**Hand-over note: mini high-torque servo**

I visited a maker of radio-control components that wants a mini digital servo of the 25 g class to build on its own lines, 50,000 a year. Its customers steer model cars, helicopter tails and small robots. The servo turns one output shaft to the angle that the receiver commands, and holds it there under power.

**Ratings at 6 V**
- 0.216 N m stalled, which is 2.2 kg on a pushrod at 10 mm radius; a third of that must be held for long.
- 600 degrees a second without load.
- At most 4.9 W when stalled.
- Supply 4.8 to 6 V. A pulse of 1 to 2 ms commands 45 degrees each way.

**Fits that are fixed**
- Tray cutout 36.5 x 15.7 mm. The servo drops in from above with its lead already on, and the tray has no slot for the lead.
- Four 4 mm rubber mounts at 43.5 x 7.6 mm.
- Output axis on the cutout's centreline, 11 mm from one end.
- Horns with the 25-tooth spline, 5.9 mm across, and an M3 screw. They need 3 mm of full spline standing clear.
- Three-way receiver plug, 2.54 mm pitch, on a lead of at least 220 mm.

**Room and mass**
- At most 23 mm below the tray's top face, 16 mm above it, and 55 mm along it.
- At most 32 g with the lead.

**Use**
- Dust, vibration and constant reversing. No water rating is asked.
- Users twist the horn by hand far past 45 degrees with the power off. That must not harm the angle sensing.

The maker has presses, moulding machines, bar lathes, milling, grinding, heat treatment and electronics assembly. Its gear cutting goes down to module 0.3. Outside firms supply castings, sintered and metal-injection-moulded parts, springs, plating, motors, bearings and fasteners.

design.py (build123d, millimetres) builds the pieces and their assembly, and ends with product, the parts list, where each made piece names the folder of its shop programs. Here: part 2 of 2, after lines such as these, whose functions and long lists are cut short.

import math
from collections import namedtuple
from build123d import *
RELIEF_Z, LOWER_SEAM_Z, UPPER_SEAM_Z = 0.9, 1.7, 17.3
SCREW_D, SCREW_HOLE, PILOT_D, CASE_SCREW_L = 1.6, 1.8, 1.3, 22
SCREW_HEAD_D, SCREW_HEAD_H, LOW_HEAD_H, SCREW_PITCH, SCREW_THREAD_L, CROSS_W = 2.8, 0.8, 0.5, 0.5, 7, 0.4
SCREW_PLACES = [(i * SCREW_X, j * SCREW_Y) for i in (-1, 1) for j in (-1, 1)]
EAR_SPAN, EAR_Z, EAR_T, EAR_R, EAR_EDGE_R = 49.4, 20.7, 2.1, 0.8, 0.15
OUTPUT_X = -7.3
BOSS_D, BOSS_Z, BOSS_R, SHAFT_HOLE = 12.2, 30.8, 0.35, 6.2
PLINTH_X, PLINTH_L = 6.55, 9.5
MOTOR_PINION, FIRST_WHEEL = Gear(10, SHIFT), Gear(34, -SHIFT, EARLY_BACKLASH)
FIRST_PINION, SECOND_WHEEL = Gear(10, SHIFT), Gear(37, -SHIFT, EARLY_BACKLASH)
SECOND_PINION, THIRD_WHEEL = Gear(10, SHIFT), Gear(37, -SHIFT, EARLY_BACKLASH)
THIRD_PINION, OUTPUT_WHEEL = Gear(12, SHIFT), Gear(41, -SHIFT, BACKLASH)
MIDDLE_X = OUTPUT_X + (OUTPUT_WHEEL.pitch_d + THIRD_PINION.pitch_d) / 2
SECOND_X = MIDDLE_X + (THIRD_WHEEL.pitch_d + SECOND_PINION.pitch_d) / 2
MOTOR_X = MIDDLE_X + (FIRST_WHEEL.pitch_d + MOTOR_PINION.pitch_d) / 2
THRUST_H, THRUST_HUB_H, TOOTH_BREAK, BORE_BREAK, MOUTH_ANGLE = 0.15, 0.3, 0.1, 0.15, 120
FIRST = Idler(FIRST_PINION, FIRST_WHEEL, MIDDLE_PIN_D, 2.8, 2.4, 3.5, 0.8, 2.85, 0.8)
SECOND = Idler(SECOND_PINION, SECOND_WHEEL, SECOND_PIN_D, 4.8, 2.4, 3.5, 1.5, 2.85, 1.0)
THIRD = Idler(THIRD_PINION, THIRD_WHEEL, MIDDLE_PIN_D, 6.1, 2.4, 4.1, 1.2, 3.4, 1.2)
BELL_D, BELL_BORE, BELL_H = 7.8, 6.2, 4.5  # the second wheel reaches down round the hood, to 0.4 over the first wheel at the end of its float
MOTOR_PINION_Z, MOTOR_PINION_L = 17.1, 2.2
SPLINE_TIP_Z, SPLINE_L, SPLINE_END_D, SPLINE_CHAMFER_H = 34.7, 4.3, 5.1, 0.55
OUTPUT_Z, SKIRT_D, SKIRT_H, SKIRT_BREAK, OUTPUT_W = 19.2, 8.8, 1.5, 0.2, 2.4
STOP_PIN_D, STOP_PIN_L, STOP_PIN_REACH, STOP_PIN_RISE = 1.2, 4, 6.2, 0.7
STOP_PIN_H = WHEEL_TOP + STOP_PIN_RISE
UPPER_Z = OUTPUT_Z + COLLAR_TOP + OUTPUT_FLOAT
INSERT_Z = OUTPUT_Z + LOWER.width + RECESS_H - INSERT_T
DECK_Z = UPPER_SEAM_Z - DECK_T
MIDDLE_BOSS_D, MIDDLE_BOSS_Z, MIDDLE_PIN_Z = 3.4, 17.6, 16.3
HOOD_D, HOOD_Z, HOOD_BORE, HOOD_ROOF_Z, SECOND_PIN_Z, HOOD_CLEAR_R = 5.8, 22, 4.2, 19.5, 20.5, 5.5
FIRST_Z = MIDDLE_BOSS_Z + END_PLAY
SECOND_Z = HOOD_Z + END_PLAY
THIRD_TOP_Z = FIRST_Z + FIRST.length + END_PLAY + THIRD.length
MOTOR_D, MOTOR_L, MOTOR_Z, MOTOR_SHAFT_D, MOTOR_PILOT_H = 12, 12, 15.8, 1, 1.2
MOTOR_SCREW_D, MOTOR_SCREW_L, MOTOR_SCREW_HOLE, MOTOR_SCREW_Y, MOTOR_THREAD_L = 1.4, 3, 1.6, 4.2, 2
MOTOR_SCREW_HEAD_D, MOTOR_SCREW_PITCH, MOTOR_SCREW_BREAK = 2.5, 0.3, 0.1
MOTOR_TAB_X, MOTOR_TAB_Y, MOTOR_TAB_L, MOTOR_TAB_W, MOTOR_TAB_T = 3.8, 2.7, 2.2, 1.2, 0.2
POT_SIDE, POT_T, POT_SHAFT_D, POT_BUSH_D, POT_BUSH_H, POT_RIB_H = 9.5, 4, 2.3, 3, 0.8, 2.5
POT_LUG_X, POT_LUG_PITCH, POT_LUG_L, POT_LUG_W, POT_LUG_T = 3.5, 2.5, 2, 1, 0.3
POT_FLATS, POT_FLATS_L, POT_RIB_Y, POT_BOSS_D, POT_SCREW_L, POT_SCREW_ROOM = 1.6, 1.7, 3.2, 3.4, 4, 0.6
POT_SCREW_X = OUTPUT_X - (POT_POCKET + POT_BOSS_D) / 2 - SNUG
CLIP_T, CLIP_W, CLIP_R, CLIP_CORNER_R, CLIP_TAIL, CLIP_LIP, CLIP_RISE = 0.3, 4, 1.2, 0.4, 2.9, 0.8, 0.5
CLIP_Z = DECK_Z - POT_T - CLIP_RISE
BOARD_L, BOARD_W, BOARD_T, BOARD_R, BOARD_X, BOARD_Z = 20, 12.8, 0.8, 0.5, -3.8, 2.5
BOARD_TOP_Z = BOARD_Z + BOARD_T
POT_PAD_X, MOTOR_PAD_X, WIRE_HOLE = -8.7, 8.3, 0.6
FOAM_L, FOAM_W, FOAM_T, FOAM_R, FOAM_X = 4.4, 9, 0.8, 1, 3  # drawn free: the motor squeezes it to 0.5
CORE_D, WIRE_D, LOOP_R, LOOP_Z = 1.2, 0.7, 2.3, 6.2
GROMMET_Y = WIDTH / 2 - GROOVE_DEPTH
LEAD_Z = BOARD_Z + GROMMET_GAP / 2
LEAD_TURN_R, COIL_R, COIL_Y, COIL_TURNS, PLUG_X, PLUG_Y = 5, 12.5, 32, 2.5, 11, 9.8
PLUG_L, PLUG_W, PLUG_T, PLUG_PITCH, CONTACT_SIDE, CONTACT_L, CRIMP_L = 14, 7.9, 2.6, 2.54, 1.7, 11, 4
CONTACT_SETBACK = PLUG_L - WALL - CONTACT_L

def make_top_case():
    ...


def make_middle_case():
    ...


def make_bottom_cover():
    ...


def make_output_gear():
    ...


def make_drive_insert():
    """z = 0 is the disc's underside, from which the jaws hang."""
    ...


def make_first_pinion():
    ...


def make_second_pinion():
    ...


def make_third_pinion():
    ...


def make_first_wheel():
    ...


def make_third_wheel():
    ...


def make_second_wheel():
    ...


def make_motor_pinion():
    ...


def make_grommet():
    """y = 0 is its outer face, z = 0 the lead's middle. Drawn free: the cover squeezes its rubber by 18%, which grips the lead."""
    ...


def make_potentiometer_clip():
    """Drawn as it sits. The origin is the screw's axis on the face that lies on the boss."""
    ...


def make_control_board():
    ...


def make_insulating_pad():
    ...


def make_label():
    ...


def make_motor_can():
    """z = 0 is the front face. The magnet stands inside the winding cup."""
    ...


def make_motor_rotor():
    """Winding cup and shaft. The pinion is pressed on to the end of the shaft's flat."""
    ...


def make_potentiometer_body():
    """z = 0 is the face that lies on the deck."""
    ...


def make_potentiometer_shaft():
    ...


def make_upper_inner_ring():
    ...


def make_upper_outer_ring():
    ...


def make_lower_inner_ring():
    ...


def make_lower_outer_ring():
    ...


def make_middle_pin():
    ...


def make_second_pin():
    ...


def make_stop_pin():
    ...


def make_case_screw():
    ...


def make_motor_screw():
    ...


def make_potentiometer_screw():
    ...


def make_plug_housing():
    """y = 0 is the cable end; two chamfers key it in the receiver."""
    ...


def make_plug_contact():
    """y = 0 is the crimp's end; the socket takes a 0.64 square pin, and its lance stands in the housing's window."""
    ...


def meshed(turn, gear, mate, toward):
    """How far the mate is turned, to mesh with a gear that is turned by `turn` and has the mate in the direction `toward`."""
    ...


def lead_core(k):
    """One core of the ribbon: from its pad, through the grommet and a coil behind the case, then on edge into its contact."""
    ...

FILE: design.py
def potentiometer_wire(k):
    """From its lug to its pad with one spare turn, so that the board can be lifted out on its wires."""
    start, end, y = OUTPUT_X + POT_LUG_X, BOARD_X + POT_PAD_X, k * POT_LUG_PITCH
    way = [([start, y, DECK_Z - POT_T - POT_LUG_L], [0, 0, -1])]
    for step in range(5):
        turn = step * math.pi / 2
        way.append(([(start + end) / 2 - LOOP_R * math.sin(turn), y + WIRE_D * (step - 2) / 3, LOOP_Z + LOOP_R * (1 - math.cos(turn))], [-math.cos(turn), 0, math.sin(turn)]))
    way.append(([end, y, BOARD_TOP_Z], [0, 0, -1]))
    return [["case", point, heading] for point, heading in way]


def motor_wire(k):
    """It lies in a slack bow under the board. It is soldered to its pad before the foam goes on, and to its tab, which faces the cover, with the board in place."""
    z, y, tab_x, pad_x = BOARD_Z - WIRE_D / 2, k * MOTOR_TAB_Y, MOTOR_X + MOTOR_TAB_X - MOTOR_TAB_T / 2, BOARD_X + MOTOR_PAD_X
    return [["case", point, [-1, 0, 0]] for point in ([tab_x, y, z], [(tab_x + pad_x) / 2, y + k * WIRE_D, z], [pad_x, y, z])]


if __name__ == "__main__":
    third_turn = meshed(0, OUTPUT_WHEEL, THIRD_PINION, 0)
    second_turn = meshed(third_turn, THIRD_WHEEL, SECOND_PINION, 0)
    first_turn = meshed(second_turn, SECOND_WHEEL, FIRST_PINION, 180)
    motor_turn = meshed(first_turn, FIRST_WHEEL, MOTOR_PINION, 0)
    over, on_edge = (180, 0, 0), (-90, 0, 90)
    case_screw, motor_screw, contact = make_case_screw(), make_motor_screw(), make_plug_contact()

    assembly = Compound(children=[
        Location() * make_middle_case(),  # Middle case-1
        Location() * make_top_case(),  # Top case-1
        Location() * make_bottom_cover(),  # Bottom cover-1
        Location((PLINTH_X, 0, BOSS_Z)) * make_label(),  # Label-1
        *[Location((x, y, RELIEF_Z), over) * case_screw for x, y in SCREW_PLACES],  # Case screw
        Location((OUTPUT_X, 0, OUTPUT_Z)) * make_output_gear(),  # Output gear-1
        Location((OUTPUT_X - STOP_PIN_REACH, 0, OUTPUT_Z + STOP_PIN_H), (0, 90, 0)) * make_stop_pin(),  # Stop pin-1
        Location((OUTPUT_X, 0, INSERT_Z)) * make_drive_insert(),  # Drive insert-1
        Location((OUTPUT_X, 0, UPPER_Z)) * make_upper_inner_ring(),  # Upper inner ring-1
        Location((OUTPUT_X, 0, UPPER_Z)) * make_upper_outer_ring(),  # Upper outer ring-1
        Location((OUTPUT_X, 0, OUTPUT_Z)) * make_lower_inner_ring(),  # Lower inner ring-1
        Location((OUTPUT_X, 0, OUTPUT_Z)) * make_lower_outer_ring(),  # Lower outer ring-1
        Location((MIDDLE_X, 0, MIDDLE_PIN_Z)) * make_middle_pin(),  # Middle pin-1
        Location((SECOND_X, 0, SECOND_PIN_Z)) * make_second_pin(),  # Second pin-1
        Location((MIDDLE_X, 0, THIRD_TOP_Z), (180, 0, -third_turn)) * make_third_pinion(),  # Third pinion-1
        Location((MIDDLE_X, 0, THIRD_TOP_Z - THRUST_H), (180, 0, -third_turn)) * make_third_wheel(),  # Third wheel-1
        Location((SECOND_X, 0, SECOND_Z), (0, 0, second_turn)) * make_second_pinion(),  # Second pinion-1
        Location((SECOND_X, 0, SECOND_Z + THRUST_H + SECOND.seat_l - BELL_H), (0, 0, second_turn)) * make_second_wheel(),  # Second wheel-1
        Location((MIDDLE_X, 0, FIRST_Z), (0, 0, first_turn)) * make_first_pinion(),  # First pinion-1
        Location((MIDDLE_X, 0, FIRST_Z + THRUST_H), (0, 0, first_turn)) * make_first_wheel(),  # First wheel-1
        Location((MOTOR_X, 0, MOTOR_PINION_Z + MOTOR_PINION_L), (180, 0, -motor_turn)) * make_motor_pinion(),  # Motor pinion-1
        Location((MOTOR_X, 0, MOTOR_Z)) * make_motor_can(),  # Motor can-1
        Location((MOTOR_X, 0, MOTOR_Z), (0, 0, motor_turn)) * make_motor_rotor(),  # Motor rotor-1
        *[Location((MOTOR_X, side * MOTOR_SCREW_Y, UPPER_SEAM_Z)) * motor_screw for side in (-1, 1)],  # Motor screw
        Location((OUTPUT_X, 0, DECK_Z)) * make_potentiometer_body(),  # Potentiometer body-1
        Location((OUTPUT_X, 0, DECK_Z)) * make_potentiometer_shaft(),  # Potentiometer shaft-1
        Location((POT_SCREW_X, 0, CLIP_Z)) * make_potentiometer_clip(),  # Potentiometer clip-1
        Location((POT_SCREW_X, 0, CLIP_Z - CLIP_T), over) * make_potentiometer_screw(),  # Potentiometer screw-1
        Location((BOARD_X, 0, BOARD_Z)) * make_control_board(),  # Control board-1
        Location((FOAM_X, 0, BOARD_TOP_Z)) * make_insulating_pad(),  # Insulating pad-1
        Location((OUTPUT_X, GROMMET_Y, LEAD_Z)) * make_grommet(),  # Grommet-1
        Location((PLUG_X, PLUG_Y, PLUG_W / 2), on_edge) * make_plug_housing(),  # Plug housing-1
        *[Location((PLUG_X - CONTACT_SETBACK, PLUG_Y, PLUG_W / 2 + k * PLUG_PITCH), on_edge) * contact for k in (-1, 0, 1)],  # Plug contact
    ])

    UP, DOWN = [0, 0, 1], [0, 0, -1]
    STALL_TORQUE, HORN_R = 0.216, 10
    MOTOR = "coreless DC motor 12 x 12, 6 V, 16000 rpm, 2.2 mN m and 0.8 A stalled, 1 mm shaft with a flat, face with two M1.4 and an index hole"
    POTENTIOMETER = "rotary potentiometer 5 kOhm linear, 9.5 mm, 220 degrees, flatted shaft with 0.2 of end play"
    UPPER_BEARING, LOWER_BEARING = "ball bearing MR106 6x10x2.5, open, greased", "ball bearing MR74 4x7x2, open, greased"
    PLUG = "JR servo plug, 3-way, 2.54 mm, with crimp sockets, 3 A"
    CASE_SCREWS = [f"Case screw-{k}" for k in (1, 2, 3, 4)]

    product = {
        "name": "Mini digital servo, 25 g class",
        "yearly": 50000,
        "pieces": {
            "Top case": {"folder": "top_case", "material": "PA6-GF30", "finish": "black plastic"},
            "Middle case": {"folder": "middle_case", "material": "PA6-GF30", "finish": "black plastic"},
            "Bottom cover": {"folder": "bottom_cover", "material": "PA6-GF30", "finish": "black plastic"},
            "Label": {"folder": "label", "material": "PET", "finish": "#1c86d1 plastic"},
            "Output gear": {"folder": "output_gear", "material": "alloy steel 42CrMo4", "finish": "nickel"},
            "Drive insert": {"folder": "drive_insert", "material": "acetal (POM)", "finish": "white plastic"},
            "Third pinion": {"folder": "third_pinion", "material": "case-hardening steel 16MnCr5", "finish": "steel"},
            "Third wheel": {"folder": "third_wheel", "material": "alloy steel 42CrMo4", "finish": "steel"},
            "Second pinion": {"folder": "second_pinion", "material": "case-hardening steel 16MnCr5", "finish": "steel"},
            "Second wheel": {"folder": "second_wheel", "material": "brass C360", "finish": "brass"},
            "First pinion": {"folder": "first_pinion", "material": "case-hardening steel 16MnCr5", "finish": "steel"},
            "First wheel": {"folder": "first_wheel", "material": "aluminium 7075-T6", "finish": "aluminium"},
            "Motor pinion": {"folder": "motor_pinion", "material": "brass C360", "finish": "brass"},
            "Potentiometer clip": {"folder": "potentiometer_clip", "material": "stainless spring steel 301", "finish": "stainless steel", "flexible": True},
            "Control board": {"folder": "control_board", "material": "FR4", "finish": "green plastic"},
            "Insulating pad": {"folder": "insulating_pad", "material": "foam", "finish": "dark grey foam"},
            "Grommet": {"folder": "grommet", "material": "rubber NBR", "finish": "black rubber"},
            "Motor can": {"bought": MOTOR, "material": "steel", "finish": "zinc steel", "grams": 6,
                          "threads": [{"male": False, "d": MOTOR_SCREW_D, "pitch": MOTOR_SCREW_PITCH, "from": [0, y, 0], "to": [0, y, -MOTOR_THREAD_L]} for y in (-MOTOR_SCREW_Y, MOTOR_SCREW_Y)]},
            # A copper winding on a steel shaft
            "Motor rotor": {"bought": MOTOR, "material": "steel", "finish": "copper", "grams": 0.7},
            "Potentiometer body": {"bought": POTENTIOMETER, "material": "PBT-GF30", "finish": "#3f8f4a plastic", "grams": 0.6},
            "Potentiometer shaft": {"bought": POTENTIOMETER, "material": "acetal (POM)", "finish": "black plastic", "grams": 0.15},
            "Upper inner ring": {"bought": UPPER_BEARING, "material": "bearing steel 100Cr6", "finish": "steel", "grams": 0.17},
            "Upper outer ring": {"bought": UPPER_BEARING, "material": "bearing steel 100Cr6", "finish": "steel", "grams": 0.4},
            "Lower inner ring": {"bought": LOWER_BEARING, "material": "bearing steel 100Cr6", "finish": "steel", "grams": 0.07},
            "Lower outer ring": {"bought": LOWER_BEARING, "material": "bearing steel 100Cr6", "finish": "steel", "grams": 0.17},
            "Middle pin": {"bought": "hardened ground dowel pin ISO 8734 1.5x12", "material": "bearing steel 100Cr6", "finish": "steel", "grams": 0.17},
            "Second pin": {"bought": "hardened ground dowel pin ISO 8734 1x8", "material": "bearing steel 100Cr6", "finish": "steel", "grams": 0.05},
            "Stop pin": {"bought": "coiled spring pin ISO 8750 1.2x4", "material": "spring steel", "finish": "blackened steel", "grams": 0.03},
            "Case screw": {"bought": "thread-forming low pan head screw 1.6x22, cross recess PH0", "material": "steel", "finish": "blackened steel", "grams": 0.3,
                           "threads": [{"male": True, "d": SCREW_D, "pitch": -SCREW_PITCH, "from": [0, 0, SCREW_THREAD_L - CASE_SCREW_L], "to": [0, 0, -CASE_SCREW_L]}]},
            "Motor screw": {"bought": "pan head screw M1.4x3 with a locking patch, cross recess PH00", "material": "steel", "finish": "zinc steel", "grams": 0.06,
                            "threads": [{"male": True, "d": MOTOR_SCREW_D, "pitch": MOTOR_SCREW_PITCH, "from": [0, 0, 0], "to": [0, 0, -MOTOR_SCREW_L]}]},
            "Potentiometer screw": {"bought": "thread-forming pan head screw 1.6x4, cross recess PH0", "material": "steel", "finish": "zinc steel", "grams": 0.09,
                                    "threads": [{"male": True, "d": SCREW_D, "pitch": -SCREW_PITCH, "from": [0, 0, 0], "to": [0, 0, -POT_SCREW_L]}]},
            "Plug housing": {"bought": PLUG, "material": "PA6", "finish": "black plastic", "grams": 0.2},
            "Plug contact": {"bought": PLUG, "material": "phosphor bronze", "finish": "gold", "grams": 0.06},
        },
        "bodies": {
            "case": ["Middle case-1"],
            "output": ["Output gear-1", "Stop pin-1", "Drive insert-1", "Upper inner ring-1", "Lower outer ring-1", "Potentiometer shaft-1"],
            "third gear": ["Third pinion-1", "Third wheel-1"],
            "second gear": ["Second pinion-1", "Second wheel-1"],
            "first gear": ["First pinion-1", "First wheel-1"],
            "rotor": ["Motor rotor-1", "Motor pinion-1"],
        },
        "joins": [
            ["Label-1", "Top case-1", "glue"],
            ["Insulating pad-1", "Control board-1", "glue"],
            ["Stop pin-1", "Output gear-1", "press"],
            ["Drive insert-1", "Output gear-1", "press"],
            ["Upper outer ring-1", "Top case-1", "press"],
            ["Lower inner ring-1", "Middle case-1", "press"],
            *[[pin, case, "press"] for pin in ("Middle pin-1", "Second pin-1") for case in ("Middle case-1", "Top case-1")],
            ["Third wheel-1", "Third pinion-1", "press"],
            ["Second wheel-1", "Second pinion-1", "press"],
            ["First wheel-1", "First pinion-1", "press"],
            ["Motor pinion-1", "Motor rotor-1", "press"],
        ],
        # The pulse commands 45 degrees each way. Turned by hand, the output runs on to its stops at 90, inside the potentiometer's 110.
        # Teeth and pins run in silicone grease, which is no piece here
        "joints": [
            {"name": "output", "type": "hinge", "on": "case", "moves": "output", "at": [OUTPUT_X, 0, UPPER_Z], "axis": UP, "range": [-45, 45]},
            {"name": "third gear", "type": "hinge", "on": "case", "moves": "third gear", "at": [MIDDLE_X, 0, THIRD_TOP_Z - THIRD.length / 2], "axis": UP},
            {"name": "second gear", "type": "hinge", "on": "case", "moves": "second gear", "at": [SECOND_X, 0, SECOND_Z + SECOND.length / 2], "axis": UP},
            {"name": "first gear", "type": "hinge", "on": "case", "moves": "first gear", "at": [MIDDLE_X, 0, FIRST_Z + FIRST.length / 2], "axis": UP},
            {"name": "rotor", "type": "hinge", "on": "case", "moves": "rotor", "at": [MOTOR_X, 0, MOTOR_Z], "axis": UP},
        ],
        "couples": [
            {"follows": "third gear", "drive": "output", "ratio": -OUTPUT_WHEEL.teeth / THIRD_PINION.teeth, "between": ["Third pinion-1", "Output gear-1"]},
            {"follows": "second gear", "drive": "third gear", "ratio": -THIRD_WHEEL.teeth / SECOND_PINION.teeth, "between": ["Second pinion-1", "Third wheel-1"]},
            {"follows": "first gear", "drive": "second gear", "ratio": -SECOND_WHEEL.teeth / FIRST_PINION.teeth, "between": ["First pinion-1", "Second wheel-1"]},
            {"follows": "rotor", "drive": "first gear", "ratio": -FIRST_WHEEL.teeth / MOTOR_PINION.teeth, "between": ["Motor pinion-1", "First wheel-1"]},
        ],
        # 2.2 mN m x 159 x 0.62 = 0.216 N m stalled, a third of that lasting; 16000 rpm / 159 = 600 degrees a second
        "drives": [{"joint": "output", "by": ["Motor can-1", "Motor rotor-1"], "rated": round(STALL_TORQUE / 3, 3), "peak": STALL_TORQUE, "speed": 600, "brake": False}],
        # The rating is no weight carried, but a pushrod's stall force of 2.2 kg on the user's horn, a third of it lasting
        "tools": [{"on": "Output gear-1", "at": [OUTPUT_X, HORN_R, SPLINE_TIP_Z], "payload_kg": 2.2}],
        # Rail VCC: 4.8 to 6 V from the receiver on the lead's red (+) and brown (-) cores, 0.1 A running, 0.8 A stalled; plug and cores bear 2 A and more.
        # Rail +3V3: regulator U2, 10 mA, for the controller U1 and the potentiometer.
        # Command: a pulse of 1 to 2 ms on the orange core, to U1, whose program is no part of this design
        # Motor: H-bridge Q1 and Q2 (2.3 A), by the red and the black wire from J2.
        # Potentiometer: +3V3, wiper to U1's converter, and ground, by three wires from the pads RV1.
        # There is no brake, fan or stop button: pulling the plug cuts the drive.
        "cables": [
            *[{"d": CORE_D, "finish": colour, "through": lead_core(k)} for k, colour in ((-1, "#5a3420 plastic"), (0, "#c0281e plastic"), (1, "#e8821e plastic"))],
            *[{"d": WIRE_D, "finish": colour, "through": potentiometer_wire(k)} for k, colour in ((-1, "black plastic"), (0, "yellow plastic"), (1, "red plastic"))],
            *[{"d": WIRE_D, "finish": colour, "through": motor_wire(k)} for k, colour in ((-1, "black plastic"), (1, "red plastic"))],
        ],
        "order": [
            {"put": ["Middle case-1"]},
            {"group": "motor", "steps": [{"put": ["Motor can-1", "Motor rotor-1"]}, {"put": ["Motor pinion-1"], "from": UP, "travel": 5}]},
            {"put": ["@motor"], "from": DOWN, "travel": 22},
            {"put": ["Motor screw-1", "Motor screw-2"], "from": UP, "travel": 10},
            {"put": ["Potentiometer body-1", "Potentiometer shaft-1"], "from": DOWN, "travel": 24},
            {"put": ["Potentiometer clip-1"], "from": DOWN, "travel": 16},
            {"put": ["Potentiometer screw-1"], "from": DOWN, "travel": 16},
            {"put": ["Grommet-1"], "from": DOWN, "travel": 8},
            {"group": "board", "steps": [{"put": ["Control board-1"]}, {"put": ["Insulating pad-1"], "from": UP, "travel": 5}]},
            {"put": ["@board"], "from": DOWN, "travel": 8},
            {"put": ["Middle pin-1", "Second pin-1"], "from": UP, "travel": 10},
            {"group": "first gear", "steps": [{"put": ["First pinion-1"]}, {"put": ["First wheel-1"], "from": DOWN, "travel": 4}]},
            {"put": ["@first gear"], "from": UP, "travel": 14},
            {"group": "second gear", "steps": [{"put": ["Second pinion-1"]}, {"put": ["Second wheel-1"], "from": DOWN, "travel": 4}]},
            {"put": ["@second gear"], "from": UP, "travel": 14},
            {"group": "third gear", "steps": [{"put": ["Third pinion-1"]}, {"put": ["Third wheel-1"], "from": UP, "travel": 4}]},
            {"put": ["Lower inner ring-1", "Lower outer ring-1"], "from": UP, "travel": 8},
            {"group": "output", "steps": [
                {"put": ["Output gear-1"]},
                {"put": ["Stop pin-1"], "from": [-1, 0, 0], "travel": 8},
                {"put": ["Drive insert-1"], "from": DOWN, "travel": 8}]},
            # The third wheel overhangs the output wheel, so the two are lowered in mesh, one gripper on that wheel's rim and one on the spline.
            # The third gear is on its pin 6 mm before the bearing, the teeth and the jaws enter.
            # The potentiometer is first turned to 2.5 kOhm, which lays its flats along the jaws when the stop pin points at the end wall.
            {"group": "last mesh", "steps": [{"put": ["@output"]}, {"put": ["@third gear"], "from": [1, 0, 0], "travel": 8}]},
            {"put": ["@last mesh"], "from": UP, "travel": 14},
            {"group": "top", "steps": [{"put": ["Top case-1"]}, {"put": ["Upper inner ring-1", "Upper outer ring-1"], "from": DOWN, "travel": 14}]},
            {"put": ["@top"], "from": UP, "travel": 20},
            {"put": ["Bottom cover-1"], "from": DOWN, "travel": 6},
            {"put": CASE_SCREWS, "from": DOWN, "travel": 25},
            {"put": ["Label-1"], "from": UP, "travel": 6},
            {"put": ["Plug housing-1", "Plug contact-1", "Plug contact-2", "Plug contact-3"], "from": [0, 1, 0], "travel": 10},
        ],
        "show": [
            {"move": {"output": 45}, "seconds": 1},
            {"move": {"output": -45}, "seconds": 2},
            {"move": {"output": 25}, "seconds": 1},
            {"move": {"output": -25}, "seconds": 1},
            {"move": {"output": 0}, "seconds": 1},
        ],
        "spec": {
            "grams": 28, "volts": 6, "watts": 4.9, "size": [EAR_SPAN, None, SPLINE_TIP_Z], "mates": [["Output gear-1", "M3"]],
            # Stalled, with the pushrod on a horn of 10 mm
            "loads": [{"joint": "output", "newton_metres": STALL_TORQUE}, {"on": "Output gear-1", "newtons": 1000 * STALL_TORQUE / HORN_R, "way": [0, 1, 0], "at": [OUTPUT_X, 0, SPLINE_TIP_Z]}],
        },
    }
